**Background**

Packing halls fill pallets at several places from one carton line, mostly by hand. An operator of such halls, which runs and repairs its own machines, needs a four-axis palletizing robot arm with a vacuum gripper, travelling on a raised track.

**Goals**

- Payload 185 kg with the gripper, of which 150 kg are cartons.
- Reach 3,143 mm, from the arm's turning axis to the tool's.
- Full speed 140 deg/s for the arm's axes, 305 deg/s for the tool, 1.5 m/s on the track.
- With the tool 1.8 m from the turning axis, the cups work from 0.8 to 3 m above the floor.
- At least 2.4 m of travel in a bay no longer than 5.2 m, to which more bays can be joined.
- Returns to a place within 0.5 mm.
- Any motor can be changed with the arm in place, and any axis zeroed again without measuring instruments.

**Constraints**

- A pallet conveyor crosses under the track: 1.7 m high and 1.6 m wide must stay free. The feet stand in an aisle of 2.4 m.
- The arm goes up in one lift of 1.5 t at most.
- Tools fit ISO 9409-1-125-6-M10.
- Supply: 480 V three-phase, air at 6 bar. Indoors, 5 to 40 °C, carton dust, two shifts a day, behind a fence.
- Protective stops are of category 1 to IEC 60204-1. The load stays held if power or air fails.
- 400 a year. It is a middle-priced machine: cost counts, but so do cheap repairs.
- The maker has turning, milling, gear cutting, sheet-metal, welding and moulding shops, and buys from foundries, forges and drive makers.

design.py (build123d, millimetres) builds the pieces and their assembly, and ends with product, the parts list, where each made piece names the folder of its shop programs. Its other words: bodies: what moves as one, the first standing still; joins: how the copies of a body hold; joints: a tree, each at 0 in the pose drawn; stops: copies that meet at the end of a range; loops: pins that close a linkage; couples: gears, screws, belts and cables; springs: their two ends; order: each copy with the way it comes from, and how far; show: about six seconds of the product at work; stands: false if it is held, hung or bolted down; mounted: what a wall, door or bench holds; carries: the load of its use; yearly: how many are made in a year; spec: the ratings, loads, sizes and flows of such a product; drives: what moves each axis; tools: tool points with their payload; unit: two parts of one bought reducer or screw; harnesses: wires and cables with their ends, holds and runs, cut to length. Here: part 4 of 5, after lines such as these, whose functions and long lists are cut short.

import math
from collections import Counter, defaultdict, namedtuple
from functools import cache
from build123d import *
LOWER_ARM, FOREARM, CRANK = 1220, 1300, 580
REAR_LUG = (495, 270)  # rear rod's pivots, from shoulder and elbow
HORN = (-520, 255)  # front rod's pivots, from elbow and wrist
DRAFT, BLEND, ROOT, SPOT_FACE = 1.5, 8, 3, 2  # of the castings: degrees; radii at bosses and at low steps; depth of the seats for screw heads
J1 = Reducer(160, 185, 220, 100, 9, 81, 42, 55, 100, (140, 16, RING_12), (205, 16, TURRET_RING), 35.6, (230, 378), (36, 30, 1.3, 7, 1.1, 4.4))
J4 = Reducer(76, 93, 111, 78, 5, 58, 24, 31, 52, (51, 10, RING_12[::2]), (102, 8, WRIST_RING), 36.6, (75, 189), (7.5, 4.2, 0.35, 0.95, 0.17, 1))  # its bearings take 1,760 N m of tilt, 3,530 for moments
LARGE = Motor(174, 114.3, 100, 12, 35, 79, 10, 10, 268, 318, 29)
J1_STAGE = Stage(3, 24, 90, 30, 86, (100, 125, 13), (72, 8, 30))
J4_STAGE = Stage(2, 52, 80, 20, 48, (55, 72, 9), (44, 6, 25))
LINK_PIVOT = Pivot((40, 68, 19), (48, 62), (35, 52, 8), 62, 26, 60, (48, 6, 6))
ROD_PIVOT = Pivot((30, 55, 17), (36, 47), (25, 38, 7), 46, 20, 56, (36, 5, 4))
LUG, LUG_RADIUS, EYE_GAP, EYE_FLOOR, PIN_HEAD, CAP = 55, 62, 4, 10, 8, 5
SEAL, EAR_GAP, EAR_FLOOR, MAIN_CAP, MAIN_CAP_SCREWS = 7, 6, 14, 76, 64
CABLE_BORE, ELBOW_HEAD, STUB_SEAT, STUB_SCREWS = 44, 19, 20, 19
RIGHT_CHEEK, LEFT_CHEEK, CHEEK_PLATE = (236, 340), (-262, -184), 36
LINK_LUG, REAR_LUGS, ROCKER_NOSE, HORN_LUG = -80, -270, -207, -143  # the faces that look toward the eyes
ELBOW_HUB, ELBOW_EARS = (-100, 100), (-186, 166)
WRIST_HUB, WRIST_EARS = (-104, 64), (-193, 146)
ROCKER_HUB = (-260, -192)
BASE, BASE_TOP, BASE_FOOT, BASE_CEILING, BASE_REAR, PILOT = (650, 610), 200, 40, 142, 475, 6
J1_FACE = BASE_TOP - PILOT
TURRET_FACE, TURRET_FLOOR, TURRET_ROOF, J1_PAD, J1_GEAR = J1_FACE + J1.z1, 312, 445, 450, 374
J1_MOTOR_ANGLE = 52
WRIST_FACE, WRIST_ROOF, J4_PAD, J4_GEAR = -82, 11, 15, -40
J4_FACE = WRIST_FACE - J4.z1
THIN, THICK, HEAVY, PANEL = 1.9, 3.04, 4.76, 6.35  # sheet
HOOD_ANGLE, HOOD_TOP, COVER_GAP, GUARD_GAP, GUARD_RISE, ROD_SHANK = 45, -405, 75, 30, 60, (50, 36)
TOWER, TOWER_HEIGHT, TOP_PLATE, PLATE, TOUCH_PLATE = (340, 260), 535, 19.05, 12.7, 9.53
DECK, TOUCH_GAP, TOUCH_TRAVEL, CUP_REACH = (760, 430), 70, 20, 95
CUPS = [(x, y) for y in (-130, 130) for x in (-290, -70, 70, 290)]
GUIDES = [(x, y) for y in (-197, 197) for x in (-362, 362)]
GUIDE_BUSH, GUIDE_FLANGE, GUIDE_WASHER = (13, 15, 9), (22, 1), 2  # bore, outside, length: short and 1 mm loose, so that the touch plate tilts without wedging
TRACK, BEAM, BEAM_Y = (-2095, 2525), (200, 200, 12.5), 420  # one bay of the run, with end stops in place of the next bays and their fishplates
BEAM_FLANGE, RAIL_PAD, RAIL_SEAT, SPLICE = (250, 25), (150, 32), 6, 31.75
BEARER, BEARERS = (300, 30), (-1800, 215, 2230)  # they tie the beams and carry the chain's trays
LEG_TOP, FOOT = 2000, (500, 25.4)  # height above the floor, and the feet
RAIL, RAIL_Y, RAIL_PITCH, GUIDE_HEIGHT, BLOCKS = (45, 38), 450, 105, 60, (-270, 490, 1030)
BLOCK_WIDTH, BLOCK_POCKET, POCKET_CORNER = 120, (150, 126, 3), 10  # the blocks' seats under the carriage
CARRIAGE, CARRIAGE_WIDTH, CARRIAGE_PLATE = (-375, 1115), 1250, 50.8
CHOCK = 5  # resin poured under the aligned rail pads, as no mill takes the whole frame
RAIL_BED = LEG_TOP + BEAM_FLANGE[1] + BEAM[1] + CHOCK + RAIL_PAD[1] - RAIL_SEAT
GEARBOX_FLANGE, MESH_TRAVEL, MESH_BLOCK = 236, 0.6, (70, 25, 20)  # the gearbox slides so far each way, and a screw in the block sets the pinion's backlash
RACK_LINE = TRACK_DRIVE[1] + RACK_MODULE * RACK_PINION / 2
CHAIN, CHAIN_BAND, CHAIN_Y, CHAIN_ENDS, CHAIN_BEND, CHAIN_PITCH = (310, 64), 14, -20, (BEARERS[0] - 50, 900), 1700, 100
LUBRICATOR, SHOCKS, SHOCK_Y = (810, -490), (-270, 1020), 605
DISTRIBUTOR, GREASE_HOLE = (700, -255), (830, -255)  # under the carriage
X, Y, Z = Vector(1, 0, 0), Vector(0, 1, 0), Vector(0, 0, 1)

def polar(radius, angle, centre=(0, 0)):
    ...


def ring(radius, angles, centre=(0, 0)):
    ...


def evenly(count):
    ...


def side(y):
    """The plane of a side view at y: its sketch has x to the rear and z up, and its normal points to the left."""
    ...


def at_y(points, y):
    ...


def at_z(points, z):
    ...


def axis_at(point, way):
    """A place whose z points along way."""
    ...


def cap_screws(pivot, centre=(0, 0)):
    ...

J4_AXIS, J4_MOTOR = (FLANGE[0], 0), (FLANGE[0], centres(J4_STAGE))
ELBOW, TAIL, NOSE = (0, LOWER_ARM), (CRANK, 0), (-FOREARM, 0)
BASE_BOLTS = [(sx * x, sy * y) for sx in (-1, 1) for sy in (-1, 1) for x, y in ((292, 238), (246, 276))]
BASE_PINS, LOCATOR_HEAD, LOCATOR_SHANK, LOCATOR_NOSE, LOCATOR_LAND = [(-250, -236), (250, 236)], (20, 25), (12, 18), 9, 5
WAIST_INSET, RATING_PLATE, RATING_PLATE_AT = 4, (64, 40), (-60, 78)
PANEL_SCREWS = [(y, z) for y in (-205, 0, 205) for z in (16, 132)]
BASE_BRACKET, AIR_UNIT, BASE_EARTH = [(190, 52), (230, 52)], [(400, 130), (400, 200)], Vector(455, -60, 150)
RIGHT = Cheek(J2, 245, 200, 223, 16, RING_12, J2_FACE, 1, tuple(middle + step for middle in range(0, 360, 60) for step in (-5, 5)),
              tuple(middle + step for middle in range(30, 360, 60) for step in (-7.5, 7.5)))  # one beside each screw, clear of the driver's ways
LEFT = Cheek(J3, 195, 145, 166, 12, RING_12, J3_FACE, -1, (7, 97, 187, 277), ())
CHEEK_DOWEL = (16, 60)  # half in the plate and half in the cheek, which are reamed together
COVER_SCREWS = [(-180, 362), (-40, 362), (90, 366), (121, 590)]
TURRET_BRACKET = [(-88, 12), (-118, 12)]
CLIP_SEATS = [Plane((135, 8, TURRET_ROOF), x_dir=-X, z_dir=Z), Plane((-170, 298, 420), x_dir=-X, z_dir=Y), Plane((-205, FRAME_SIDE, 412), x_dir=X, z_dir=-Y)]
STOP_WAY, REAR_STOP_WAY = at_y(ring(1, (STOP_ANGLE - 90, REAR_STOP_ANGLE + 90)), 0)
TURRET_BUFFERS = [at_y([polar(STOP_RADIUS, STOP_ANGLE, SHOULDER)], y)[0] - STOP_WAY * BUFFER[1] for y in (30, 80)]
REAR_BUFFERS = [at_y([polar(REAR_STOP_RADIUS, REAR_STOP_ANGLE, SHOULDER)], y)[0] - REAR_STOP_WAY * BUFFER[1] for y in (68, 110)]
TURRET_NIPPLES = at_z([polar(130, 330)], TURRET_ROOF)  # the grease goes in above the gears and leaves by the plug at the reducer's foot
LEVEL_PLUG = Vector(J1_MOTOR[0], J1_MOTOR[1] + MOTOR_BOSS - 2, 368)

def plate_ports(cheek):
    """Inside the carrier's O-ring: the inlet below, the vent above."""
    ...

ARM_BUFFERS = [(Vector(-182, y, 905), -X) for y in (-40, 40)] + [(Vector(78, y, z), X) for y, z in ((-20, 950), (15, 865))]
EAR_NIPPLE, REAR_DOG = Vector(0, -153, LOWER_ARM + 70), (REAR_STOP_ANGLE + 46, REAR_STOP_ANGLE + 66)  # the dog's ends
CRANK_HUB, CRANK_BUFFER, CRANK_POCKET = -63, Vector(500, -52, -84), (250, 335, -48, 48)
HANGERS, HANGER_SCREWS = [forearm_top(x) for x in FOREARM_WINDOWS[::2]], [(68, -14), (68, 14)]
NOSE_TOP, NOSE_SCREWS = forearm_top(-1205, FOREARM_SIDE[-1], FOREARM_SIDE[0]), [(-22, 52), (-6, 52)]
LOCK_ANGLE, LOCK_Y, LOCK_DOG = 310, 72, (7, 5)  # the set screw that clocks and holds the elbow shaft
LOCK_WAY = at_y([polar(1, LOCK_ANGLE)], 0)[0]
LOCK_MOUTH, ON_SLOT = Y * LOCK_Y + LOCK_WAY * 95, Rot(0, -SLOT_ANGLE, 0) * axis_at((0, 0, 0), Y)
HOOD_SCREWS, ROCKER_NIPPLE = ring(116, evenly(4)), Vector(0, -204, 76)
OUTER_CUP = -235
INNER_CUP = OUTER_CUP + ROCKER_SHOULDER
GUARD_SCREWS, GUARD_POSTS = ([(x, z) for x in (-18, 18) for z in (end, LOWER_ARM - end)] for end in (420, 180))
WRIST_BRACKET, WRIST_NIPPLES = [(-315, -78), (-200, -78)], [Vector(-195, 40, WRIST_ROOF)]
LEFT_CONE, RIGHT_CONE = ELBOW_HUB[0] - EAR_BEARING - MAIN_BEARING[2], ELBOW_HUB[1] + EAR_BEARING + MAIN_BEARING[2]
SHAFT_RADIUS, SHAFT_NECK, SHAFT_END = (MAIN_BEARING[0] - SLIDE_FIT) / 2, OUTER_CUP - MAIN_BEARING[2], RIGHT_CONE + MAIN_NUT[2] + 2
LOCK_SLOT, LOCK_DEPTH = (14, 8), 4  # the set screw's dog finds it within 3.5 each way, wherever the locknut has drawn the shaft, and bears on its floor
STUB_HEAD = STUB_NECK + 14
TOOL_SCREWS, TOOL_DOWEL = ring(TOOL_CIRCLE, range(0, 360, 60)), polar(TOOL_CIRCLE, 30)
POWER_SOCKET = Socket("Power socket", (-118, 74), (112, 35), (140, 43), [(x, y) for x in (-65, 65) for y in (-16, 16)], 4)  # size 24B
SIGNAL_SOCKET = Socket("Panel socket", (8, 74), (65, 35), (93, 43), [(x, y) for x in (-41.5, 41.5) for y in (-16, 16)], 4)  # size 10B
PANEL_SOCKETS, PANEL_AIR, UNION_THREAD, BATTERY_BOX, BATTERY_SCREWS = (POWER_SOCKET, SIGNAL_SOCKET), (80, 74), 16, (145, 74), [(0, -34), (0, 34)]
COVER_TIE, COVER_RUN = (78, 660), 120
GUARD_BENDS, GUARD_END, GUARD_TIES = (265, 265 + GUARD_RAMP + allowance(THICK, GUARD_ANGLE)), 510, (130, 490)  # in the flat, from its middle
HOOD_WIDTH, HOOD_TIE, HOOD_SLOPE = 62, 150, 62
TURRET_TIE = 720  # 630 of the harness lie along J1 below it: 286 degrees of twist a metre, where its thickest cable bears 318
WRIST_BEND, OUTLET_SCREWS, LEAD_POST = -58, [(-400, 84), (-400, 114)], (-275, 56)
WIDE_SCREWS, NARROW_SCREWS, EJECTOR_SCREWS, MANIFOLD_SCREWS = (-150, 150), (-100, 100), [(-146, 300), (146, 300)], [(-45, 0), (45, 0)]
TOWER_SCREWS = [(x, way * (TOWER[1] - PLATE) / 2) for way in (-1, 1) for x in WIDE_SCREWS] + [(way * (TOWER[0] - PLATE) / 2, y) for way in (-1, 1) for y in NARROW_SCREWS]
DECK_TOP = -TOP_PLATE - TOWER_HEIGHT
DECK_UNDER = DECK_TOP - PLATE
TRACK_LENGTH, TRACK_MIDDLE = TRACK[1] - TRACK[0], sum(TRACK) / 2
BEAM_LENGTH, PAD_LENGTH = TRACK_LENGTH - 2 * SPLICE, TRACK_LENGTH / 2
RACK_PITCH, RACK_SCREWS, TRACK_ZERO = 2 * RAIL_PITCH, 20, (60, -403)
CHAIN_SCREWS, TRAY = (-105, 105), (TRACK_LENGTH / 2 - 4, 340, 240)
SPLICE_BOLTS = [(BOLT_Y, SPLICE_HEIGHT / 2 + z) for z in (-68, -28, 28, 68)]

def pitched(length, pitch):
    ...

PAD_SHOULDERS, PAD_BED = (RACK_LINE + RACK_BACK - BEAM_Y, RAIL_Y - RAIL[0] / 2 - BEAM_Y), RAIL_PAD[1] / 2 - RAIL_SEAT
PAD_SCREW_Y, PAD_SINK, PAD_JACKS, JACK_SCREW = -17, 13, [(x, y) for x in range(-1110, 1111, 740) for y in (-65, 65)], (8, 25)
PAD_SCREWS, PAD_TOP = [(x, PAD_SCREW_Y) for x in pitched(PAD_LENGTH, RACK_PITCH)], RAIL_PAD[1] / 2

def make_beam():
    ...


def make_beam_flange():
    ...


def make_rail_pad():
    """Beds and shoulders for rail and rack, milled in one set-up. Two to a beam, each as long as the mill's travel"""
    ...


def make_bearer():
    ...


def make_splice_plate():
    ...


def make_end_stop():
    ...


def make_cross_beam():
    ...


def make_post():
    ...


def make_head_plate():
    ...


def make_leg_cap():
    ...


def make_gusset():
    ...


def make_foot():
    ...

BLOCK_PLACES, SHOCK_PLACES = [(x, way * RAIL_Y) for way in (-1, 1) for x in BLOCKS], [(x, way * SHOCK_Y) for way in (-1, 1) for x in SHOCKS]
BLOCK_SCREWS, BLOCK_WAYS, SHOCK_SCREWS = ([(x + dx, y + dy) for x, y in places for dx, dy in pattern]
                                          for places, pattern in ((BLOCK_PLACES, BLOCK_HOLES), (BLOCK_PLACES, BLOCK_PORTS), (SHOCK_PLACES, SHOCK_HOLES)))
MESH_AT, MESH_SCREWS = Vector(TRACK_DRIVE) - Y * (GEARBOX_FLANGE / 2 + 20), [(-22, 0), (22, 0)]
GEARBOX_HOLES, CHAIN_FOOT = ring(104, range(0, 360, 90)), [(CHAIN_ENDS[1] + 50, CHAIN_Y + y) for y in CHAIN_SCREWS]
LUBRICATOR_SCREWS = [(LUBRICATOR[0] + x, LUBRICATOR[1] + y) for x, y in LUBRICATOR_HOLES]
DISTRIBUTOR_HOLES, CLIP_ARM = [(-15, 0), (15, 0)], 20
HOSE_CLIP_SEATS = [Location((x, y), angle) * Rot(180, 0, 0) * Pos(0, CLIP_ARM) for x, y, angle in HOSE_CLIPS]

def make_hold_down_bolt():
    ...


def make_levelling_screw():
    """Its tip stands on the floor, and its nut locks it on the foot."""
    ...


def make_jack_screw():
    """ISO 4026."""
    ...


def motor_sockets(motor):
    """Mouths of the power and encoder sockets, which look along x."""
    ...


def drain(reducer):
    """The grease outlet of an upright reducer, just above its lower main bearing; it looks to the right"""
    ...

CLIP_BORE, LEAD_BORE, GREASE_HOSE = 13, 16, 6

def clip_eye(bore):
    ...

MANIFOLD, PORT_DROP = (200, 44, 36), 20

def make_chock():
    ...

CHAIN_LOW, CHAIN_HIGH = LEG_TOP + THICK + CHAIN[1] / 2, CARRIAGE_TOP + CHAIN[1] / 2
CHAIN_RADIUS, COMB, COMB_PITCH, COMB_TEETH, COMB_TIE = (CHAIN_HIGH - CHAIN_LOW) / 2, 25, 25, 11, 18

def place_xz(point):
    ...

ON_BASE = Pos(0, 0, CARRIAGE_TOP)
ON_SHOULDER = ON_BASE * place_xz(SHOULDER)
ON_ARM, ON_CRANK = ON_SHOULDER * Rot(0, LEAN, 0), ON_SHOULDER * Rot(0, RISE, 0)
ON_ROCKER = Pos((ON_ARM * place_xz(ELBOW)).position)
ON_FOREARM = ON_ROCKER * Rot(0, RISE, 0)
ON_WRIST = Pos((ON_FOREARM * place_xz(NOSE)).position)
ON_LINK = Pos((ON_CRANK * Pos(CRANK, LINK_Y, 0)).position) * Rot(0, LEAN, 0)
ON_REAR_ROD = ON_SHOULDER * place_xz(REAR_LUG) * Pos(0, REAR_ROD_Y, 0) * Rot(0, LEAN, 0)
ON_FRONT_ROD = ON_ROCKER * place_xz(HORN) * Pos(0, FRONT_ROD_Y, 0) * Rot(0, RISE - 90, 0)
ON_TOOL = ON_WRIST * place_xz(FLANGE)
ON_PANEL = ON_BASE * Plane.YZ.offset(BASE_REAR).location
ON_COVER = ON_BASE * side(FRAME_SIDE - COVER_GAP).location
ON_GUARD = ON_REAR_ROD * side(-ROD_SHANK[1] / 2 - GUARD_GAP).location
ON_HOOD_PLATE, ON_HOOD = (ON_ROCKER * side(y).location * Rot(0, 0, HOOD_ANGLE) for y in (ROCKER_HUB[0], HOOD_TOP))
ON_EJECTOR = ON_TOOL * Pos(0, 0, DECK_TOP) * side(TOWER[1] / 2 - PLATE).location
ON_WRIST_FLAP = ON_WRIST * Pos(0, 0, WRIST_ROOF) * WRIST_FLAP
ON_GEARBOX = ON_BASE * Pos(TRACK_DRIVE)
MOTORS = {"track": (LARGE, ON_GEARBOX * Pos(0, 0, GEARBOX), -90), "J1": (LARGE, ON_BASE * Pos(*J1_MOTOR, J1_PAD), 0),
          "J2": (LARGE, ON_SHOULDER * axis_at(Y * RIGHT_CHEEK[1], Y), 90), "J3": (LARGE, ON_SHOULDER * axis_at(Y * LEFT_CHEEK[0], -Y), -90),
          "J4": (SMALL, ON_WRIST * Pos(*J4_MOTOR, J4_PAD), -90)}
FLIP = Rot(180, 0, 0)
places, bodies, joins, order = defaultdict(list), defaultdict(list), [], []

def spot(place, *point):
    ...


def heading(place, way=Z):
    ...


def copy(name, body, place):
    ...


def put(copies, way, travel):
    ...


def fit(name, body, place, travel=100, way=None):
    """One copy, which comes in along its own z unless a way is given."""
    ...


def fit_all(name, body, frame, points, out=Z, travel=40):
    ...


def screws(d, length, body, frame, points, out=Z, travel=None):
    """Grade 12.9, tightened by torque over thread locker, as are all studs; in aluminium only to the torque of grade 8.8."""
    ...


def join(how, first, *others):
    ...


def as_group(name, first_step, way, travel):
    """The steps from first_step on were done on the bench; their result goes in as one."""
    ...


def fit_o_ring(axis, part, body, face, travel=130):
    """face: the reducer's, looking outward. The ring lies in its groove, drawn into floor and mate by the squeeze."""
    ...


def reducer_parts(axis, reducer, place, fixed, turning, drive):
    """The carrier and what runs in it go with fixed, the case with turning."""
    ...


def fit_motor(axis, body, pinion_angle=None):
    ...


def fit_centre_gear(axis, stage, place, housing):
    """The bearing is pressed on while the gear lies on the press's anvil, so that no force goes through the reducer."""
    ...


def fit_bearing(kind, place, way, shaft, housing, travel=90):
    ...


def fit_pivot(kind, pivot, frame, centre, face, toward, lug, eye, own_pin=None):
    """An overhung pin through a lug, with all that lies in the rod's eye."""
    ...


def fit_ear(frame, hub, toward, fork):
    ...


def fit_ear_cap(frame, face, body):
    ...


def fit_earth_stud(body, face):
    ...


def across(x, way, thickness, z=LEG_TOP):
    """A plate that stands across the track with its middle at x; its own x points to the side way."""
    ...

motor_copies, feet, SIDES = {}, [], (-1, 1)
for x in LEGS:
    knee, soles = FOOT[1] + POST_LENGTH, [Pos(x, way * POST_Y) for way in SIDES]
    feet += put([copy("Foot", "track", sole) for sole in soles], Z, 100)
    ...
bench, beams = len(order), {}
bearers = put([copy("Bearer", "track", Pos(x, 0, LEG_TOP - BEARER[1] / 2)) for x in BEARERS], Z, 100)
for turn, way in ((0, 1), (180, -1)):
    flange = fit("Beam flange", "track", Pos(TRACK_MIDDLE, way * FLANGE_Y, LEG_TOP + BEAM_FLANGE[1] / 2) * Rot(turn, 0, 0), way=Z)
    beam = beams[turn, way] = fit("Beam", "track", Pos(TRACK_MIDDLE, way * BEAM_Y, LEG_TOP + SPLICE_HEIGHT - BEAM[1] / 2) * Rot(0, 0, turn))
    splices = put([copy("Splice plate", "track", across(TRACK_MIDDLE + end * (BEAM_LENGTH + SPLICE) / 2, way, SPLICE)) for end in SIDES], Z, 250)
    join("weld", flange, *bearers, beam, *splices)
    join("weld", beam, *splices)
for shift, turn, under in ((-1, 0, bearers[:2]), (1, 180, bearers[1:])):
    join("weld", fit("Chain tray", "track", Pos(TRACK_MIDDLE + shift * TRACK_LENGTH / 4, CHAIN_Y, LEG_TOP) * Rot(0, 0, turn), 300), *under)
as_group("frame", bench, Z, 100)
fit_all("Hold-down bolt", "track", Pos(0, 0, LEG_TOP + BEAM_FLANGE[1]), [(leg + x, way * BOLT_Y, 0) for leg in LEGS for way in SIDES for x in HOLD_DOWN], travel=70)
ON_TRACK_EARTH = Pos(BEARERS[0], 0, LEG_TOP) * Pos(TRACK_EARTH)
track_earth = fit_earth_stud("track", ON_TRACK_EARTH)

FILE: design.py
# On the anchored frame, the four pads are jacked into one plane by level and autocollimator, to 0.03, and their shoulders clamped to a straightedge across each joint.
# Resin is poured under them, and the screws get their torque once it is hard. Rails and rack are then pushed against the shoulders
for (turn, way), beam in beams.items():
    for end in SIDES:
        bench, on_pad = len(order), Pos(TRACK_MIDDLE + end * PAD_LENGTH / 2, way * BEAM_Y, RAIL_BED - PAD_BED) * Rot(0, 0, turn)
        rail_pad = fit("Rail pad", "track", on_pad)
        fit_all("Jack screw", "track", on_pad, at_z(PAD_JACKS, JACK_SCREW[1] - CHOCK - PAD_TOP))
        as_group(rail_pad.lower(), bench, Z, 100)
        screws(12, 40, "track", on_pad, at_z(PAD_SCREWS, PAD_TOP - PAD_SINK))
        order.append({"put": [copy("Chock", "track", on_pad * Pos(0, 0, -PAD_TOP - CHOCK))], "in_place": "poured"})
        join("glue", *order[-1]["put"], beam, rail_pad)
for way in (1, -1):
    bed = Pos(TRACK_MIDDLE, way * RAIL_Y, RAIL_BED)
    rail = fit("Rail", "track", bed)
    screws(12, 35, "track", bed, [(x, 0, 21) for x in pitched(TRACK_LENGTH, RAIL_PITCH)])
    join("press", rail, *fit_all("Rail cap", "track", bed, [(x, 0, RAIL[1]) for x in pitched(TRACK_LENGTH, RAIL_PITCH)], travel=10))
fit("Rack", "track", Pos(TRACK_MIDDLE, RACK_LINE, RAIL_BED))
screws(12, 35, "track", Pos(TRACK_MIDDLE, RACK_LINE, RAIL_BED), [(x, RACK_SCREWS, 21) for x in pitched(TRACK_LENGTH, RACK_PITCH)])

# The carriage is plumbed on the bench and slid onto the rails, where the left blocks find their line and are tightened; then come the end stops and its drive
bench, UNDER_CARRIAGE = len(order), ON_BASE * Pos(0, 0, -CARRIAGE_PLATE)
fit("Carriage", "carriage", UNDER_CARRIAGE)
put([copy("Guide block", "carriage", Pos(x, y, RAIL_BED)) for x in BLOCKS for y in (-RAIL_Y, RAIL_Y)], -Z, 40)
screws(12, 50, "carriage", ON_BASE, at_z(BLOCK_SCREWS, -13.8))
fit("Grease distributor", "carriage", UNDER_CARRIAGE * Pos(DISTRIBUTOR), 40, -Z)
screws(6, 40, "carriage", UNDER_CARRIAGE * Pos(DISTRIBUTOR), at_z(DISTRIBUTOR_HOLES, -30), -Z)
put([copy("Hose clip", "carriage", UNDER_CARRIAGE * seat) for seat in HOSE_CLIP_SEATS], -Z, 40)
clip_screws = screws(6, 12, "carriage", UNDER_CARRIAGE, [spot(seat, 0, 0, 2) for seat in HOSE_CLIP_SEATS], -Z)
as_group("carriage", bench, X, TRACK[1] - CARRIAGE[0] + 50)
for end, x in zip(SIDES, TRACK):
    put([copy("End stop", "track", across(x + end * SPLICE / 2, way, SPLICE)) for way in SIDES], X * end, 50)
    screws(16, 60, "track", Pos(x - end * SPLICE, 0, LEG_TOP), [(0, way * y, z) for way in SIDES for y, z in SPLICE_BOLTS], -X * end)
for x, y in SHOCK_PLACES:
    put([copy(name, "carriage", ON_BASE * Pos(x, y, -CARRIAGE_PLATE) * Rot(0, 0, 180 * (x < 0))) for name in ("Shock absorber", "Shock spring")], Y * math.copysign(1, y), 100)
screws(12, 50, "carriage", ON_BASE, at_z(SHOCK_SCREWS, -13.8))
put([copy(f"Gearbox {part}", body, ON_GEARBOX) for part, body in (("housing", "carriage"), ("output", "track pinion"), ("input", "track rotor"))], Z, 130)
mesh_block = ON_BASE * Pos(MESH_AT + Z * MESH_BLOCK[2] / 2)
fit("Mesh block", "carriage", mesh_block, 40, -Y)
screws(8, 30, "carriage", mesh_block, at_z(MESH_SCREWS, MESH_BLOCK[2] / 2))
fit_all("Set screw", "carriage", ON_GEARBOX, [(0, -GEARBOX_FLANGE / 2 - LOCK_DOG[1], MESH_BLOCK[2] / 2)], -Y)
screws(12, 35, "carriage", ON_GEARBOX, at_z(GEARBOX_HOLES, 18))
fit_motor("track", "carriage")
put([copy(name, "carriage", ON_BASE * Pos(LUBRICATOR)) for name in ("Lubricator", "Grease reservoir", "Reservoir lid", "Pressure gauge")], Z, 50)
screws(8, 20, "carriage", ON_BASE, at_z(LUBRICATOR_SCREWS, 6))
order.append({"put": [copy("Lying chain", "track", Pos(0, CHAIN_Y, 0)), copy("Travelling chain", "carriage", Pos(0, CHAIN_Y, 0))], "in_place": "threaded"})
screws(8, 20, "track", Pos(BEARERS[0], CHAIN_Y, LEG_TOP + THICK), [(0, y, 6) for y in CHAIN_SCREWS])
screws(8, 20, "carriage", ON_BASE, at_z(CHAIN_FOOT, 6))
join("press", "Carriage-1", *(fit(name, "carriage", ON_BASE * Plane(at, x_dir=at, z_dir=Z).location, 30) for name, at in zip(("Round pin", "Diamond pin"), at_z(BASE_PINS, 0))))

# The base with the J1 reducer
arm_bench, j1_gear = len(order), ON_BASE * Rot(0, 0, J1_MOTOR_ANGLE)
join("press", fit("Base", "carriage", ON_BASE), fit("J1 cable tube", "carriage", ON_BASE * Pos(0, 0, J1_FACE)))
bench, j1_face = len(order), ON_BASE * Pos(0, 0, J1_FACE)
put(reducer_parts("J1", J1, j1_face, "carriage", "turret", ("J1 gear", j1_gear * Pos(0, 0, J1_FACE))), Z, 100)
fit_o_ring("J1", "carrier", "carriage", j1_face * FLIP)
fit_o_ring("J1", "case", "turret", j1_face * Pos(0, 0, J1.z1))
fit_all("Screw plug", "turret", j1_face, [drain(J1)], Y)
as_group("J1 reducer", bench, Z, 270)
screws(16, 60, "carriage", ON_BASE, at_z(ring(J1.inner[0], J1.inner[2]), BASE_CEILING + 16), -Z)
fit("Base bracket", "carriage", ON_BASE * Pos(0, 0, BASE_CEILING) * FLIP, 160)
screws(6, 12, "carriage", ON_BASE, at_z(BASE_BRACKET, BASE_CEILING - HEAVY), -Z)
fit("Air unit", "carriage", ON_BASE * Pos(0, 0, 150))
screws(6, 16, "carriage", ON_BASE, at_z(AIR_UNIT, 156))
base_earth = fit_earth_stud("carriage", ON_BASE * Pos(BASE_EARTH))
join("glue", "Base-1", fit("Rating plate", "carriage", ON_BASE * Pos(0, WAIST_INSET - BASE[1] / 2) * Rot(90 - DRAFT, 0, 0) * Pos(RATING_PLATE_AT), 20))

# The turret slides over the centre gear's bearing
fit_centre_gear("J1", J1_STAGE, j1_gear * Pos(0, 0, J1_GEAR), "turret")
bench = len(order)
join("press", fit("Turret", "turret", ON_BASE), fit("J1 tube seal", "turret", ON_BASE * Pos(0, 0, J1_GEAR + J1_STAGE.width + J1_STAGE.bearing[2] + SEAL + 8) * FLIP, 220))
fit_all("Buffer", "turret", ON_BASE, TURRET_BUFFERS, STOP_WAY)
fit_all("Buffer", "turret", ON_BASE, REAR_BUFFERS, REAR_STOP_WAY)
fit_all("Grease nipple", "turret", ON_BASE, TURRET_NIPPLES)
fit_all("Screw plug", "turret", ON_BASE, [LEVEL_PLUG], Y)
as_group("turret", bench, Z, 250)
screws(16, 60, "turret", ON_BASE, at_z(ring(J1.outer[0], J1.outer[2]), TURRET_FLOOR - SPOT_FACE))  # on bare, spot-faced seats: at 130 kN each, friction holds 60 kN m against J1's 8


def cheek_face(cheek):
    return ON_SHOULDER * axis_at(Y * cheek.face, Y * cheek.toward)


def shoulder_reducer(axis, cheek, link):
    seat = cheek_face(cheek) * FLIP
    return reducer_parts(axis, cheek.reducer, seat, "turret", link, (f"{axis} rotor", seat))


def screw_case(cheek, link):
    radius, thread, angles = cheek.reducer.outer
    screws(thread, 40, link, cheek_face(cheek), at_z(ring(radius, angles), -cheek.reducer.z0 - 13), travel=cheek.reducer.z0 + 65)


CHEEK_SCREW = {16: 45, 12: 40}  # length of each thread


def fit_cheek_plate(cheek, name):
    """It goes on bare, degreased faces: by their friction, and on the right by dowels, it stiffens the cheek's ring."""
    fit(name, "turret", cheek_face(cheek))
    screws(cheek.thread, CHEEK_SCREW[cheek.thread], "turret", cheek_face(cheek), at_z(ring(cheek.screws, cheek.angles), CHEEK_PLATE - cheek.thread - 4))
    for fitting, port in zip(("Grease nipple", "Screw plug"), plate_ports(cheek)):
        fit_all(fitting, "turret", cheek_face(cheek), [port])


def close_drive(axis, cheek):
    radius, thread, angles = cheek.reducer.inner
    screws(thread, CHEEK_SCREW[thread], "turret", cheek_face(cheek), at_z(ring(radius, angles), CHEEK_PLATE - thread - 1))
    fit_motor(axis, "turret")


# J3: reducer and crank are joined on the bench, hoisted in between the cheeks and screwed to the left plate
fit_cheek_plate(LEFT, "Left cheek plate")
bench = len(order)
fit("Crank", "crank", ON_CRANK)
fit_all("Buffer", "crank", ON_CRANK, [CRANK_BUFFER], -Z)
put(shoulder_reducer("J3", LEFT, "crank"), -Y, 60)
screw_case(LEFT, "crank")
fit_o_ring("J3", "carrier", "turret", cheek_face(LEFT))
as_group("crank", bench, Z, 600)
order[-1] = {"put": ["@crank"], "path": [Y * 110, Z * 600]}
close_drive("J3", LEFT)

# J2: the reducer slides into the right cheek's bore and lies there; the lower arm hangs on the hoist until its screws and the right plate are in
order.append({"put": shoulder_reducer("J2", RIGHT, "lower arm"), "path": [-Y * 75, Z * 100, -Y * 35, Z * 500]})
order.append({"put": [copy("Lower arm", "lower arm", ON_ARM)], "path": [-Y * 17, Z * 600]})
screw_case(RIGHT, "lower arm")
fit_o_ring("J2", "carrier", "turret", cheek_face(RIGHT))
fit_cheek_plate(RIGHT, "Right cheek plate")
cheek_dowels = fit_all("Cheek dowel", "turret", cheek_face(RIGHT), at_z(ring(RIGHT.screws, RIGHT.dowels), -CHEEK_DOWEL[1] / 2), travel=80)
join("press", "Turret-1", *cheek_dowels)
join("press", "Right cheek plate-1", *cheek_dowels)
close_drive("J2", RIGHT)
for point, way in ARM_BUFFERS:
    fit_all("Low buffer" if way == X else "Buffer", "lower arm", ON_ARM, [point], way)
fit_all("Flush nipple", "lower arm", ON_ARM, [EAR_NIPPLE])
fit("Turret bracket", "turret", ON_BASE * Pos(0, 0, TURRET_ROOF), 60)
screws(6, 12, "turret", ON_BASE, at_z(TURRET_BRACKET, TURRET_ROOF + HEAVY))

# The elbow
bench, on_tail = len(order), ON_FOREARM * axis_at(at_y([TAIL], LINK_LUG)[0], -Y)
join("press", fit("Forearm", "forearm", ON_FOREARM), fit("Tail bush", "forearm", on_tail), fit("Tail retainer", "forearm", on_tail, 30, Y))
as_group("forearm", bench, heading(ON_FOREARM), 300)
for hub, toward in zip(ELBOW_HUB, (-1, 1)):
    fit_ear(ON_ROCKER, hub, toward, "lower arm")
join("press", "Lower arm-1", fit("Ear seal", "lower arm", ON_ROCKER * axis_at(Y * (ELBOW_EARS[0] + 1), Y), 30, -Y))
fit("Rocker sleeve", "forearm", ON_ROCKER * axis_at(Y * LEFT_CONE, -Y))
bench = len(order)
fit("Rocker", "rocker", ON_ROCKER)
fit_bearing("Main", ON_ROCKER * axis_at(Y * INNER_CUP, Y), Y, "forearm", "rocker")
join("press", "Rocker-1", fit("Ear seal", "rocker", ON_ROCKER * axis_at(Y * (ROCKER_HUB[1] - 1), -Y), 30, Y))
fit_all("Flush nipple", "rocker", ON_ROCKER, [ROCKER_NIPPLE])
fit("Rocker spacer", "forearm", ON_ROCKER * axis_at(Y * INNER_CUP, -Y))
fit_bearing("Main", ON_ROCKER * axis_at(Y * OUTER_CUP, -Y), -Y, "forearm", "rocker")
as_group("rocker", bench, -Y, 60)

bench, on_shaft = len(order), ON_FOREARM * ON_SLOT
join("press", fit("Elbow shaft", "forearm", on_shaft), fit("Shaft plug", "forearm", on_shaft * Pos(0, 0, SHAFT_END), 20))
join("glue", "Elbow shaft-1", fit("Edge guard", "forearm", on_shaft, 40, heading(on_shaft, X)))
as_group("elbow shaft", bench, -Y, 440)
fit("Main locknut", "forearm", ON_ROCKER * axis_at(Y * RIGHT_CONE, Y), 40)
fit_all("Set screw", "forearm", ON_FOREARM, [Y * LOCK_Y + LOCK_WAY * (SHAFT_RADIUS - LOCK_DEPTH + LOCK_DOG[1])], LOCK_WAY, 70)
fit_ear_cap(ON_ARM * place_xz(ELBOW), ELBOW_EARS[1], "lower arm")

# The bowed link, the rear rod and the J1 motor
fit("Bowed link", "link", ON_LINK, 300, X)
fit_pivot("Link", LINK_PIVOT, ON_CRANK, TAIL, LINK_LUG, -1, "crank", "link")
fit_pivot("Link", LINK_PIVOT, ON_FOREARM, TAIL, LINK_LUG, -1, "forearm", "link", "Tail pin")
fit("Rear rod", "rear rod", ON_REAR_ROD, 100, -Y)
fit_pivot("Rod", ROD_PIVOT, ON_SHOULDER, REAR_LUG, REAR_LUGS, -1, "turret", "rear rod")
fit_pivot("Rod", ROD_PIVOT, ON_ROCKER, REAR_LUG, REAR_LUGS, -1, "rocker", "rear rod")
fit_motor("J1", "turret", J1_MOTOR_ANGLE + 180 / J1_STAGE.pinion)

# The wrist
bench, j4_axis = len(order), ON_WRIST * Pos(J4_AXIS)
join("press", fit("Wrist housing", "wrist", ON_WRIST), fit("J4 tube seal", "wrist", j4_axis * Pos(0, 0, J4_GEAR + J4_STAGE.width + J4_STAGE.bearing[2] + SEAL + 8) * FLIP, 110))
drive_bench, j4_face = len(order), j4_axis * Pos(0, 0, J4_FACE)
put(reducer_parts("J4", J4, j4_face, "tool", "wrist", ("J4 gear", j4_face)), Z, 100)
fit_o_ring("J4", "carrier", "tool", j4_face * FLIP)
fit_o_ring("J4", "case", "wrist", j4_face * Pos(0, 0, J4.z1))
fit_all("Screw plug", "wrist", j4_face, [drain(J4)], Y)
fit_centre_gear("J4", J4_STAGE, j4_axis * Pos(0, 0, J4_GEAR), "wrist")
as_group("J4 reducer", drive_bench, -Z, 100)
screws(8, 65, "wrist", j4_face, at_z(ring(J4.outer[0], J4.outer[2]), J4.z0 + 9), -Z)
drive_bench = len(order)
join("press", fit("Tool flange", "tool", ON_TOOL), fit("J4 cable tube", "tool", j4_face), fit("Tool dowel", "tool", ON_TOOL * Pos(*TOOL_DOWEL, 10) * FLIP, 30))
as_group("flange", drive_bench, -Z, 170)
screws(10, 25, "tool", ON_TOOL, at_z(ring(J4.inner[0], J4.inner[2]), 10.5), -Z)
fit_motor("J4", "wrist", 180 / J4_STAGE.pinion)
fit_all("Grease nipple", "wrist", ON_WRIST, WRIST_NIPPLES)
bracket_bench, lead_post = len(order), ON_WRIST_FLAP * Pos(LEAD_POST) * FLIP
fit("Wrist bracket", "wrist", ON_WRIST * Pos(0, 0, WRIST_ROOF))
fit("Tool outlet", "wrist", ON_WRIST_FLAP, 30, Y)
screws(5, 16, "wrist", ON_WRIST_FLAP, at_z(OUTLET_SCREWS, HEAVY))
fit("Guard spacer", "wrist", lead_post, 30)
LEAD_CLIP = lead_post * Pos(0, 0, GUARD_GAP) * Rot(0, 0, 90)
lead_clip = fit("Lead clip", "wrist", LEAD_CLIP, 30)
screws(5, 10, "wrist", LEAD_CLIP, [(0, 0, 2)])
as_group("wrist bracket", bracket_bench, Z, 320)
screws(6, 16, "wrist", ON_WRIST, at_z(WRIST_BRACKET, WRIST_ROOF + HEAVY))
as_group("wrist", bench, -X, 200)
for hub, face, toward in zip(WRIST_HUB, WRIST_EARS, (-1, 1)):
    ear = fit_ear(ON_FOREARM * place_xz(NOSE), hub, toward, "wrist")
    fit("Wrist stub", "forearm", ear, 130)
    screws(10, 100, "forearm", ear, at_z(ring(STUB_SCREWS, evenly(4)), STUB_HEAD))
    fit_ear_cap(ON_WRIST, face, "wrist")
fit("Front rod", "front rod", ON_FRONT_ROD, 200, Z)
fit_pivot("Rod", ROD_PIVOT, ON_ROCKER, HORN, ROCKER_NOSE, 1, "rocker", "front rod")
fit_pivot("Rod", ROD_PIVOT, ON_WRIST, HORN, HORN_LUG, -1, "wrist", "front rod")
rocker_nose = ON_ROCKER * axis_at(at_y([HORN], ROCKER_NOSE - LUG)[0], -Y)
fit("Rocker cap", "rocker", rocker_nose, 30)
screws(5, 16, "rocker", rocker_nose, at_z(cap_screws(ROD_PIVOT), CAP))

# The cable clips and covers
turret_clips = {}
for place in (ON_BASE * seat.location for seat in CLIP_SEATS):
    turret_clips[fit("Cable clip", "turret", place, 30)] = place
    screws(6, 12, "turret", place, [(0, 0, 2)])
fit_all("Cover spacer", "turret", ON_COVER, at_z(COVER_SCREWS, -COVER_GAP))
fit("Turret cover", "turret", ON_COVER)
screws(6, 12, "turret", ON_COVER, at_z(COVER_SCREWS, THICK))
fit_all("Guard spacer", "rear rod", ON_GUARD, at_z(GUARD_SCREWS, -GUARD_GAP))
fit_all("Guard post", "rear rod", ON_GUARD, at_z(GUARD_POSTS, -GUARD_GAP))
fit("Rod guard", "rear rod", ON_GUARD)
screws(5, 10, "rear rod", ON_GUARD, at_z(GUARD_SCREWS, THICK) + at_z(GUARD_POSTS, GUARD_RISE + THICK))
bench = len(order)
join("weld", fit("Hood plate", "rocker", ON_HOOD_PLATE), fit("Hood", "rocker", ON_HOOD))
as_group("hood", bench, -Y, 60)
screws(6, 16, "rocker", ON_HOOD_PLATE, at_z(HOOD_SCREWS, HEAVY))
order.append({"put": [copy("V-ring", "forearm", ON_HOOD_PLATE * Pos(0, 0, HEAVY))], "path": [-Y * 60, heading(ON_HOOD, X) * 300]})
join("press", "Elbow shaft-1", "V-ring-1")  # it is stretched on

# With the harness laid: its hangers and the connector panel. The finished arm is hoisted by its base onto the carriage's two pins
for hanger in HANGERS:
    fit("Cable hanger", "forearm", ON_FOREARM * hanger, 60)
    screws(5, 10, "forearm", ON_FOREARM * hanger, at_z(HANGER_SCREWS, THIN))
fit("Nose cover", "forearm", ON_FOREARM * NOSE_TOP, 30)
screws(5, 10, "forearm", ON_FOREARM * NOSE_TOP, at_z(NOSE_SCREWS, THIN))
panel_bench, panel_face = len(order), ON_PANEL * Pos(0, 0, PANEL)
fit("Connector panel", "carriage", ON_PANEL)
for socket in PANEL_SOCKETS:
    fit(socket.piece, "carriage", panel_face * Pos(socket.at))
    screws(socket.thread, 10, "carriage", panel_face * Pos(socket.at), at_z(socket.screws, 4))
fit("Battery box", "carriage", panel_face * Pos(BATTERY_BOX))
screws(5, 10, "carriage", panel_face * Pos(BATTERY_BOX), at_z(BATTERY_SCREWS, 5))
fit("Air union", "carriage", panel_face * Pos(PANEL_AIR))
fit("Union nut", "carriage", ON_PANEL * Pos(PANEL_AIR) * FLIP, 40)
as_group("panel", panel_bench, X, 60)
screws(6, 16, "carriage", ON_PANEL, at_z(PANEL_SCREWS, PANEL))
as_group("arm", arm_bench, Z, 500)
for way in (-1, 1):
    bolts = screws(20, 65, "carriage", ON_BASE, [(x, y, BASE_FOOT - 2) for x, y in BASE_BOLTS if y * way > 0])
    order[-1] = {"put": bolts, "path": [Z * 85, Y * way * 400]}

# The gripper
bench = len(order)
deck = fit("Deck", "tool", ON_TOOL * Pos(0, 0, DECK_UNDER))
join("press", deck, *put([copy("Guide bush", "tool", ON_TOOL * Pos(*at, DECK_UNDER)) for at in GUIDES], -Z, 20))
fit("Manifold", "tool", ON_TOOL * Pos(0, 0, DECK_UNDER), 30, -Z)
screws(6, 25, "tool", ON_TOOL, at_z(MANIFOLD_SCREWS, DECK_TOP))
for turn in (180, 0, 90, 270):
    wall = ON_TOOL * Pos(0, 0, DECK_TOP) * Rot(0, 0, turn) * side(PLATE - TOWER[turn % 180 == 0] / 2).location
    fit("Narrow frame" if turn % 180 else "Wide frame", "tool", wall)
screws(6, 30, "tool", ON_TOOL, at_z(TOWER_SCREWS, DECK_UNDER), -Z)
fit("Ejector", "tool", ON_EJECTOR, 330, Z)
screws(6, 25, "tool", ON_EJECTOR, at_z(EJECTOR_SCREWS, -PLATE), -Z)
CUP_PLACES = [ON_TOOL * Pos(x, y, DECK_UNDER) * Rot(0, 0, 180 * (x > 0) if abs(x) > MANIFOLD[0] / 2 else -math.copysign(90, y)) for x, y in CUPS]
for place in CUP_PLACES:
    put([copy("Cup stem", "tool", place), copy("Suction cup", "tool", place)], -Z, 30)
plate_bench, touch_face = len(order), DECK_UNDER - TOUCH_GAP
fit("Touch plate", "touch plate", ON_TOOL * Pos(0, 0, touch_face - TOUCH_PLATE))
fit_all("Guide rod", "touch plate", ON_TOOL, at_z(GUIDES, touch_face))
fit_all("Guide spring", "touch plate", ON_TOOL, at_z(GUIDES, touch_face), travel=120)
as_group("touch plate", plate_bench, -Z, 150)
fit_all("Guide washer", "touch plate", ON_TOOL, at_z(GUIDES, DECK_TOP))
fit_all("Guide nut", "touch plate", ON_TOOL, at_z(GUIDES, DECK_TOP + GUIDE_WASHER))  # self-locking: they set the plate's height, and bear only its weight and the springs
as_group("gripper", bench, -Z, 60)
gripper, order[bench:] = order[bench:], []
fit("Top plate", "tool", ON_TOOL * Pos(0, 0, -TOP_PLATE), 40, -Z)
screws(10, 35, "tool", ON_TOOL, at_z(TOOL_SCREWS, -TOP_PLATE), -Z)
order += gripper
screws(6, 35, "tool", ON_TOOL, at_z(TOWER_SCREWS, 0))


# ================================================================ wiring
# The controller stands in a cabinet of its own and is left out. Its cables and the plant's air come in at the chain's fixed end.
#   480 V three-phase, a servo amplifier to each axis. The motors give 1.6 N m/A, so 385 V of back EMF at 4000 rpm: J1, J2, J3 and track take 25 A at 40 N m (72 A peak), J4 5 A (20 A peak).
#   A screened cable for each motor runs through the chain; those of J1 to J4 share the power plug, and the arm harness goes on from its socket.
#   The cabinet's breaker and each amplifier's overload trip guard them. Each motor has an earth core; base and track have earth wires on studs of their own.
#   24 V brake outputs, fused at 2 A: 1.3 A to each large motor and 0.9 A to J4, beside the motor's phases. The springs close the brakes without current.
#   5 V, 0.3 A and a serial pair to each encoder, which also reports the winding's temperature. Signal cable, signal socket, a screened cable to each motor.
#   6 V from the battery box keeps the turn counts of J1 to J4; the track's battery is in the cabinet.
#   24 V, 0.5 A to the gripper, fused at 1 A and kept on at a stop: each ejector has an output for its supply valve, one for its blow-off valve and an input for its vacuum switch. Signal socket, tool cable, wrist outlet, tool leads.
#   The stop buttons and the fence switch give a stop of category 1 (IEC 60204-1): the amplifiers brake along the path at the rate set for the payload, which the safety unit monitors.
#   At standstill, or after 1.5 s, the cabinet's two contactors cut all amplifiers and brake outputs; only then does the gate unlock. If the mains fail, the motors feed the same ramp and a buffer holds the 24 V.
#   Air at 6 bar: air unit, union, 8 mm hose through J1 and elbow, wrist outlet, tool leads through J4, ejectors (5.2 bar at 240 l/min).
#   Each ejector serves the four cups of one half of the deck. An uncovered cup's flow valve shuts, and the non-return valves keep the vacuum if the air fails.
#   To let go, the supply valve shuts and the blow-off valve lets air in behind the non-return valve: 100 l/min fill a half's 0.9 l in 0.4 s. The arm leaves when the switch reports no vacuum.
#   The eight cups hold 3.2 kN at -0.75 bar, which the switches must report before a load over 30 kg is lifted. 150 kg move and stop at 2 m/s2 and ask 2.07 kN, a factor of 1.55;
#   the safety unit holds them to 0.5 m/s, at which a fault that drops the brakes shifts them 12 mm on the cups. Porous cartons to 30 kg, at -0.4 bar, have 1.7 kN against 1.12 on the brakes.
#   Grease: the cabinet pulses the lubricator's air; a distributor shares each shot among the six guide blocks, through hose for 280 bar. The rack is greased by hand.
PHASES = (("U", "brown"), ("V", "black"), ("W", "grey"), ("PE", "green-yellow"), ("BRAKE+", "red"), ("BRAKE-", "blue"))
ENCODER = (("+5V", "red 0.5 mm2", 0.3), ("0V", "black 0.5 mm2", 0.3), ("DATA+", "white", 0.05), ("DATA-", "brown", 0.05))
BATTERY = (("+6V", "pink", 0.01), ("BAT0V", "grey", 0.01))
TOOL_LINES = (("+24V", "brown", 0.5), ("0V", "blue", 0.5), ("VALVE1", "white", 0.1), ("VALVE2", "green", 0.1), ("VACUUM1", "black", 0.05), ("VACUUM2", "grey", 0.05),
              ("BLOW1", "pink", 0.1), ("BLOW2", "red", 0.1))
ARM_AXES, CONTACTS = ("J1", "J2", "J3", "J4"), {"M23 6": {"amps": 30, "mm2": 6}}  # servo power plugs with 2 mm pins


def end(on, by, frame, at, out, **more):
    return {"on": on, "by": by, "at": spot(frame, *at), "out": heading(frame, out), **more}


def tie(on, frame, at, along):
    return {"tie": on, "at": spot(frame, *at), "along": heading(frame, along)}


def led(frame, *points):
    return [spot(frame, *point) for point in points]


def clipped(clip, place, bore=CLIP_BORE):
    return {"by": clip, "at": spot(place, *clip_eye(bore)), "along": heading(place, X)}


AIR_HOSE, BLACK_HOSE, VACUUM_HOSE, PRESSURE_HOSE = "blue PU hose", "black PU hose", "yellow PU hose", "black braided PA high-pressure grease hose, 280 bar"


def hose(d, start, finish, kind=AIR_HOSE):
    return {"kind": kind, "d": d, "from": start, "to": finish}


def straight_through(lines, first=0, last=0):
    """Cores pin to pin; first and last: the pins that others take before them at each end."""
    return [[name, str(first + pin), str(last + pin), colour, amps] for pin, (name, colour, amps) in enumerate(lines, 1)]


def panel_plug(socket, height, out, **more):
    by, rating = ("heavy-duty 24", {"amps": 40, "mm2": 10}) if socket is POWER_SOCKET else ("heavy-duty 32", {})
    return end(f"{socket.piece}-1", by, ON_PANEL, (*socket.at, PANEL + height), out, row=Y, keyed="coding pins", **rating, **more)


def outlet_ports(depth):
    return {name: end("Tool outlet-1", by, ON_WRIST_FLAP, (-385, height, -depth), X, keyed="coloured rings") for name, by, height in (("outlet", "M12 8", 112), ("outlet air", "fitting", 88))}


def motor_plugs(axis, **more):
    motor, flange, turn = MOTORS[axis]
    plugs = zip(("power", "encoder"), ("M23 6" if motor is LARGE else "M17 6", "M12 8"), motor_sockets(motor))
    return {f"{axis} {use}": end(motor_copies[axis][0], plug, flange * Rot(0, 0, turn), mouth, X, **more, **CONTACTS.get(plug, {})) for use, plug, mouth in plugs}


def net(axis, name):
    return name if name in ("PE", "+5V", "0V", "+6V", "BAT0V") else f"{axis}_{name}"


def motor_amps(axis, name):
    phase, brake = (25, 1.3) if MOTORS[axis][0] is LARGE else (5, 0.9)
    return 0 if name == "PE" else brake if "BRAKE" in name else phase


def motor_wires(axis):
    first, size = 6 * ARM_AXES.index(axis), 6 if MOTORS[axis][0] is LARGE else 1.5
    return [[net(axis, name), f"power.{first + pin}", f"{axis} power.{pin}", f"{0.5 if 'BRAKE' in name else size} mm2 PTFE flex 600 V {colour}", motor_amps(axis, name)]
            for pin, (name, colour) in enumerate(PHASES, 1)]


def battery_wires(axis):
    return [[name, f"battery.{2 * ARM_AXES.index(axis) + pin}", f"{axis} encoder.{4 + pin}", f"0.25 mm2 PTFE flex {colour}", amps] for pin, (name, colour, amps) in enumerate(BATTERY, 1)]


def encoder_cable(axis, start, lines, first=0):
    return {"kind": f"{len(lines)}x0.25 screened robot cable", "d": {4: 5.8, 6: 6.4}[len(lines)], "from": start, "to": f"{axis} encoder",
            "cores": [[net(axis, name), str(first + pin), str(pin), colour, amps] for pin, (name, colour, amps) in enumerate(lines, 1)]}


def fork(frame, at, along):
    return {"at": spot(frame, *at), "along": heading(frame, along)}


def sleeved(*via, cover="black sleeve"):
    return {"via": list(via), "cover": cover}


CONDUIT, GUARD_MIDDLE = "dark grey conduit 26", LOWER_ARM / 2
arm_harness = {
    "name": "Arm",
    "after": "@hood",
    "ends": {
        **{use: panel_plug(socket, -14, -Z, fitted_in_place=True) for use, socket in zip(("power", "signal"), PANEL_SOCKETS)},
        "air": end("Air union-1", "fitting", ON_PANEL, (*PANEL_AIR, PANEL - 22), -Z),
        "battery": end("Battery box-1", "Micro-Fit 2x4", ON_PANEL, (*BATTERY_BOX, PANEL - 8), -Z, row=Y),
        **motor_plugs("J1", exit=-Z), **motor_plugs("J2", exit=-Y), **motor_plugs("J3", exit=Y), **motor_plugs("J4", exit=Z, fitted_in_place=True),
        **outlet_ports(13),
    },
    "holds": {
        "base": tie("Base bracket-1", ON_BASE, (210, 8, 36), -X),
        "turret": tie("Turret bracket-1", ON_BASE, (-32, 12, TURRET_TIE), Z),
        "branch": tie("Turret bracket-1", ON_BASE, (-133, 12, 530), -Z),
        **{f"J{k} clip": clipped(*clip) for k, clip in enumerate(turret_clips.items(), 1)},
        "J1 fork": fork(ON_BASE, (245, 100, 575), Y + Z),
        "J2 fork": fork(ON_SHOULDER, (0, 470, -160), Y),
        "J3 fork": fork(ON_SHOULDER, (0, -400, -165), -Y),
        "cover foot": tie("Turret cover-1", ON_COVER * Pos(0, -COVER_RUN), (*COVER_TIE, -10), Y),
        "cover": tie("Turret cover-1", ON_COVER, (*COVER_TIE, -18), Y),
        "rod foot": tie("Rod guard-1", ON_GUARD, (0, 142, 43), Y),
        "rod low": tie("Rod guard-1", ON_GUARD, (0, GUARD_MIDDLE - GUARD_TIES[0], -10), Y),
        "rod high": tie("Rod guard-1", ON_GUARD, (0, GUARD_MIDDLE + GUARD_TIES[0], -10), Y),
        "rod head": tie("Rod guard-1", ON_GUARD, (0, LOWER_ARM - 142, 43), Y),
        "hood": tie("Hood-1", ON_HOOD, (HOOD_TIE, 0, -18), -X),
        **{name: tie(f"Cable hanger-{k}", ON_FOREARM * hanger, (2, 0, -50), -X) for k, (name, hanger) in enumerate(zip(("elbow", "nose"), HANGERS), 1)},
        "wrist": tie("Wrist bracket-1", ON_WRIST, (-178, -43, 50), -X),
        "wrist top": tie("Wrist bracket-1", ON_WRIST, (-300, -43, 112), Z),
    },
    "runs": [
        sleeved("power", 278, "base"), sleeved("signal", 245, "base"), ["air", 305, "base"], sleeved("battery", 345, *led(ON_BASE, (400, 125, 70)), "base"),
        ["base", 890, *led(ON_BASE, (80, 5, 34), (8, 0, 90), (0, 0, 200), (0, 0, 420)), "turret"],  # laid loose and greased, so that each wire and cable twists by itself
        sleeved("turret", 360, *led(ON_BASE, (-84, 12, TURRET_TIE + 62), (-131, 12, TURRET_TIE - 20)), "branch"),
        sleeved("turret", 510, *led(ON_BASE, (15, 22, TURRET_TIE + 60), (60, 28, TURRET_TIE - 10), (70, 28, 490)), "J1 clip", 235, *led(ON_BASE, (215, 35, 470)), "J1 fork"),
        sleeved("branch", 535, *led(ON_BASE, (-125, 55, 465), (-70, 170, 455), (-32, 255, 440), (-42, 305, 422), (-95, 316, 406)), "J2 clip", 325, *led(ON_SHOULDER, (90, 335, -240), (10, 400, -185)), "J2 fork"),
        sleeved("branch", 430, *led(ON_BASE, (-132, -35, 462), (-120, -130, 455), (-105, -225, 448), (-125, -270, 415)), "J3 clip", 295, *led(ON_SHOULDER, (80, -275, -255), (10, -325, -200)), "J3 fork"),
        *(sleeved(f"{axis} fork", length, f"{axis} {use}") for axis in ARM_AXES[:3] for use, length in (("power", 105), ("encoder", 125))),
        sleeved("branch", 520, *led(ON_BASE, (-122, -35, 468), (-85, -130, 460), (-40, -240, 460), (25, -305, 475)), "cover foot", COVER_RUN + 1, "cover"),
        sleeved("cover", 412, *led(ON_REAR_ROD, (0, -75, 0)), "rod foot", cover=CONDUIT),
        sleeved("rod foot", 346, *led(ON_GUARD, (0, 240, 38), (0, 350, -10)), "rod low", 260, "rod high", 346, *led(ON_GUARD, (0, LOWER_ARM - 350, -10), (0, LOWER_ARM - 240, 38)), "rod head"),
        sleeved("rod head", 595, *led(ON_ROCKER, (470, -395, 235), (390, -395, 295), (240, -390, 235)), "hood", cover=CONDUIT),
        sleeved("hood", 950, *led(ON_HOOD, (45, 0, -45)), *led(ON_FOREARM, (0, -260, 0), (0, -90, 0), (-30, -15, 36), (-200, -10, 130)), "elbow"),
        sleeved("elbow", 580, "nose", 490, *led(ON_FOREARM, (-1180, -20, 5), (-FOREARM, -25, 10)), "wrist", 165, *led(ON_WRIST, (-270, -43, 58)), "wrist top"),
        sleeved("wrist top", 260, *led(ON_WRIST, (-292, -42, 195), (-272, -5, 225), (-269, 30, 190)), "J4 power"),
        sleeved("wrist top", 270, *led(ON_WRIST, (-285, -42, 190), (-245, -10, 220), (-241, 30, 185)), "J4 encoder"),
        ["wrist top", 100, "outlet"], ["wrist top", 112, "outlet air"],
    ],
    "wires": [wire for axis in ARM_AXES for wire in motor_wires(axis) + battery_wires(axis)],
    "cables": [*(encoder_cable(axis, "signal", ENCODER, 4 * k) for k, axis in enumerate(ARM_AXES)), hose(8, "air", "outlet air", BLACK_HOSE),
               {"kind": "8x0.25 robot cable", "from": "signal", "to": "outlet", "cores": straight_through(TOOL_LINES, first=16)}],
}

# The tool's leads hang in a coil below the flange, which spreads J4's twist over 1.8 m
TOOL_COIL = [(*polar(80, 90 - angle), -62 - angle / 9) for angle in range(0, 901, 45)]

tool_leads = {
    "name": "Tool leads",
    "ends": {**outlet_ports(44), "valve": end("Ejector-1", "M12 8", ON_EJECTOR, (0, 255, 20), -Y), "ejector": end("Ejector-1", "fitting", ON_EJECTOR, (0, 255, 52), -Y)},
    "holds": {"wrist": clipped(lead_clip, LEAD_CLIP, LEAD_BORE), "tower": tie("Wide frame-2", ON_TOOL, (-75, -110, -183), Vector(-0.9, 0, -0.42)), "fork": fork(ON_EJECTOR, (0, 150, 36), Y)},
    "runs": [["outlet", 125, "wrist"], ["outlet air", 150, "wrist"],
             sleeved("wrist", 1800, *led(ON_TOOL, (0, 0, 160), (0, 0, 0), *TOOL_COIL), "tower", cover="black spiral"),
             sleeved("tower", 525, *led(ON_TOOL, (-130, -90, -270), (-90, -70, -400), (-10, -20, -465), (0, 50, -460)), "fork", cover="black spiral"), ["fork", 70, "valve"], ["fork", 110, "ejector"]],
    "cables": [hose(8, "outlet air", "ejector", BLACK_HOSE), {"kind": "8x0.25 robot cable", "from": "outlet", "to": "valve", "cores": straight_through(TOOL_LINES)}],
}


def plain_hose(name, start, finish, d, kind, length, *points):
    return {"name": name, "ends": {"inlet": start, "outlet": finish}, "runs": [["inlet", length, *points, "outlet"]], "cables": [hose(d, "inlet", "outlet", kind)]}


CHAIN_TIES = [x - COMB_TIE for x in CHAIN_ENDS]
CHAIN_LENGTH = round(2 * CHAIN_BEND - sum(CHAIN_TIES) + math.pi * CHAIN_RADIUS)


def through_chain(name, finish, *lines):
    """From the cabinet along the energy chain to an end on the carriage. Each line: the tooth of the combs that it is tied to, its cable, and its tail's length and way."""
    harness = {"name": name, "ends": {}, "holds": {}, "runs": [], "cables": []}
    for tooth, cable, length, *points in lines:
        lane, fixed, moving = Pos(0, CHAIN_Y + (tooth - (COMB_TEETH + 1) / 2) * COMB_PITCH, COMB + (cable["d"] - CHAIN[1]) / 2), f"fixed {tooth}", f"moving {tooth}"
        harness["ends"] |= {cable["from"]: {"by": "open", "at": spot(lane, TRACK[0], 0, CHAIN_LOW), "out": X}, cable["to"]: finish}
        harness["holds"] |= {fixed: tie("Lying chain-1", lane, (CHAIN_TIES[0], 0, CHAIN_LOW), X), moving: tie("Travelling chain-1", lane, (CHAIN_TIES[1], 0, CHAIN_HIGH), X)}
        harness["runs"] += [[cable["from"], CHAIN_TIES[0] - TRACK[0], fixed], [moving, length, *led(ON_BASE, *points), cable["to"]],
                            {"via": [fixed, CHAIN_LENGTH, *led(lane, (CHAIN_BEND, 0, CHAIN_LOW), (CHAIN_BEND, 0, CHAIN_HIGH)), moving], "chain": True}]
        harness["cables"].append(cable)
    return harness


def earth_wire(to):
    return {"kind": "1x10 green-yellow chain cable", "d": 8, "from": "cabinet", "to": to, "cores": straight_through([("PE", "green-yellow", 0)])}


def motor_cable(axis, to, last=0):
    """Three phases, earth and a brake pair; the chain bends the thickest at ten diameters."""
    size, d = (6, 17) if MOTORS[axis][0] is LARGE else (1.5, 12)
    lines = [(net(axis, name), colour + " 1.5 mm2" * ("BRAKE" in name), motor_amps(axis, name)) for name, colour in PHASES]
    return {"kind": f"6x{size} screened chain cable, 600 V", "d": d, "from": f"{axis} amplifier", "to": to, "cores": straight_through(lines, last=last)}


track_plugs, ON_MANIFOLD = motor_plugs("track", exit=-Z), ON_TOOL * Pos(0, 0, DECK_UNDER)
signal_cores = straight_through([*((net(axis, name), colour.replace("0.5", "1"), amps) for axis in ARM_AXES for name, colour, amps in ENCODER), *TOOL_LINES])
harnesses = [
    arm_harness,
    tool_leads,
    through_chain("Power cable", panel_plug(POWER_SOCKET, 28, Z), *((2 + k, motor_cable(axis, "power", 6 * k), 335) for k, axis in enumerate(ARM_AXES))),
    through_chain("Signal cable", panel_plug(SIGNAL_SOCKET, 28, Z), (7, {"kind": "24x0.25 screened chain cable", "d": 14, "from": "cabinet", "to": "signal", "cores": signal_cores}, 330)),
    through_chain("Base earth", end(base_earth, "ring M8", ON_BASE, BASE_EARTH, X, row=Z), (6, earth_wire("base"), 455, (700, -35, 90))),
    {"name": "Track earth", "ends": {"cabinet": {"by": "open", "at": spot(ON_TRACK_EARTH, -130, 0, 4), "out": X}, "track": end(track_earth, "ring M8", ON_TRACK_EARTH, (0, 0, 0), -X, row=Z)},
     "runs": [["cabinet", 120, "track"]], "cables": [earth_wire("track")]},
    through_chain("Track power", track_plugs["track power"], (10, motor_cable("track", "track power"), 425, (770, 100, 90))),
    through_chain("Track encoder", track_plugs["track encoder"], (11, encoder_cable("track", "cabinet", ENCODER + BATTERY), 405, (800, 130, 90))),
    through_chain("Air supply", end("Air unit-1", "fitting", ON_BASE, (450, 165, 240), X), (8, hose(16, "cabinet", "air unit"), 540, (730, 40, 70), (570, 140, 215))),
    through_chain("Lubricator air", end("Lubricator-1", "fitting", ON_BASE * Pos(LUBRICATOR), (-50, 90, 50), Y), (1, hose(8, "cabinet", "lubricator"), 330, (785, -190, 40))),
    plain_hose("Air link", end("Air unit-1", "fitting", ON_BASE, (440, 165, 190), X), end("Air union-1", "fitting", ON_PANEL, (*PANEL_AIR, PANEL + 20), Z), 8, AIR_HOSE, 285, *led(ON_BASE, (570, 120, 135))),
    *(plain_hose(f"Vacuum line {k}", end("Ejector-1", "fitting", ON_EJECTOR, (70 * way, 225, 45), -Y), end("Manifold-1", "fitting", ON_MANIFOLD, (16 * way, 0, 0), Z), 16, VACUUM_HOSE, 262)
      for k, way in enumerate(SIDES, 1)),
]
for k, ((x, y), place) in enumerate(zip(CUPS, CUP_PLACES), 1):
    sx, sy = math.copysign(1, x), math.copysign(1, y)
    port, out, length = ((sx * MANIFOLD[0] / 2, sy * 11), X * sx, 220) if abs(x) > MANIFOLD[0] / 2 else ((x, sy * MANIFOLD[1] / 2), Y * sy, 84)
    harnesses.append(plain_hose(f"Cup hose {k}", end("Manifold-1", "fitting", ON_MANIFOLD, (*port, -PORT_DROP), out), end(f"Cup stem-{k}", "fitting", place, (24, 0, -PORT_DROP), X), 10, BLACK_HOSE, length))

ON_DISTRIBUTOR = UNDER_CARRIAGE * Pos(*DISTRIBUTOR, -10)
harnesses.append(plain_hose("Grease feed", end("Lubricator-1", "fitting", ON_BASE * Pos(LUBRICATOR), (20, 90, 40), Y), end("Grease distributor-1", "fitting", ON_DISTRIBUTOR, (50, 0, -12), X),
                            GREASE_HOSE, PRESSURE_HOSE, 305, *led(ON_BASE * Pos(GREASE_HOLE), (0, -40, 38), (0, 0, -5), (0, 0, -45))))
# To each guide block: the lengths of hose, and the clips between them
GREASE_LINES = [(420, 1, 401, 2, 200), (330, 3, 401, 4, 540, 6, 100), (280,), (590, 7, 100), (365,), (350, 5, 290, 8, 100)]
for k, (line, place) in enumerate(zip(GREASE_LINES, places["Guide block"])):
    way = math.copysign(1, place.position.Y)
    run = [f"clip {item}" if step % 2 else item for step, item in enumerate(line)]
    clips = {f"clip {n}": clipped(f"Hose clip-{n}", places["Hose clip"][n - 1], GREASE_HOSE) for n in line[1::2]}
    harnesses.append({**plain_hose(f"Grease line {k + 1}", end("Grease distributor-1", "fitting", ON_DISTRIBUTOR, (30 * (k // 2 - 1), 25 * way, 0), Y * way),
                                   end(f"Guide block-{k + 1}", "fitting", place, (0, -BLOCK_WIDTH / 2 * way, GUIDE_HEIGHT - 10), -Y * way), GREASE_HOSE, PRESSURE_HOSE, *run), "holds": clips, "after": clip_screws[-1]})


def copies_of(name, shape):
    return [place * shape for place in places[name]]


if __name__ == "__main__":
    assembly = Compound(children=[
        *copies_of("Foot", make_foot()),  # Foot
        *copies_of("Post", make_post()),  # Post
        *copies_of("Cross beam", make_cross_beam()),  # Cross beam
        *copies_of("Gusset", make_gusset()),  # Gusset
        *copies_of("Leg cap", make_leg_cap()),  # Leg cap
        *copies_of("Head plate", make_head_plate()),  # Head plate
        *copies_of("Levelling screw", make_levelling_screw()),  # Levelling screw
        *copies_of("Bearer", make_bearer()),  # Bearer
        *copies_of("Beam flange", make_beam_flange()),  # Beam flange
        *copies_of("Beam", make_beam()),  # Beam
        *copies_of("Splice plate", make_splice_plate()),  # Splice plate
        *copies_of("Rail pad", make_rail_pad()),  # Rail pad
        *copies_of("Jack screw", make_jack_screw()),  # Jack screw
        *copies_of("Chock", make_chock()),  # Chock
        *copies_of("End stop", make_end_stop()),  # End stop
        *copies_of("Hold-down bolt", make_hold_down_bolt()),  # Hold-down bolt
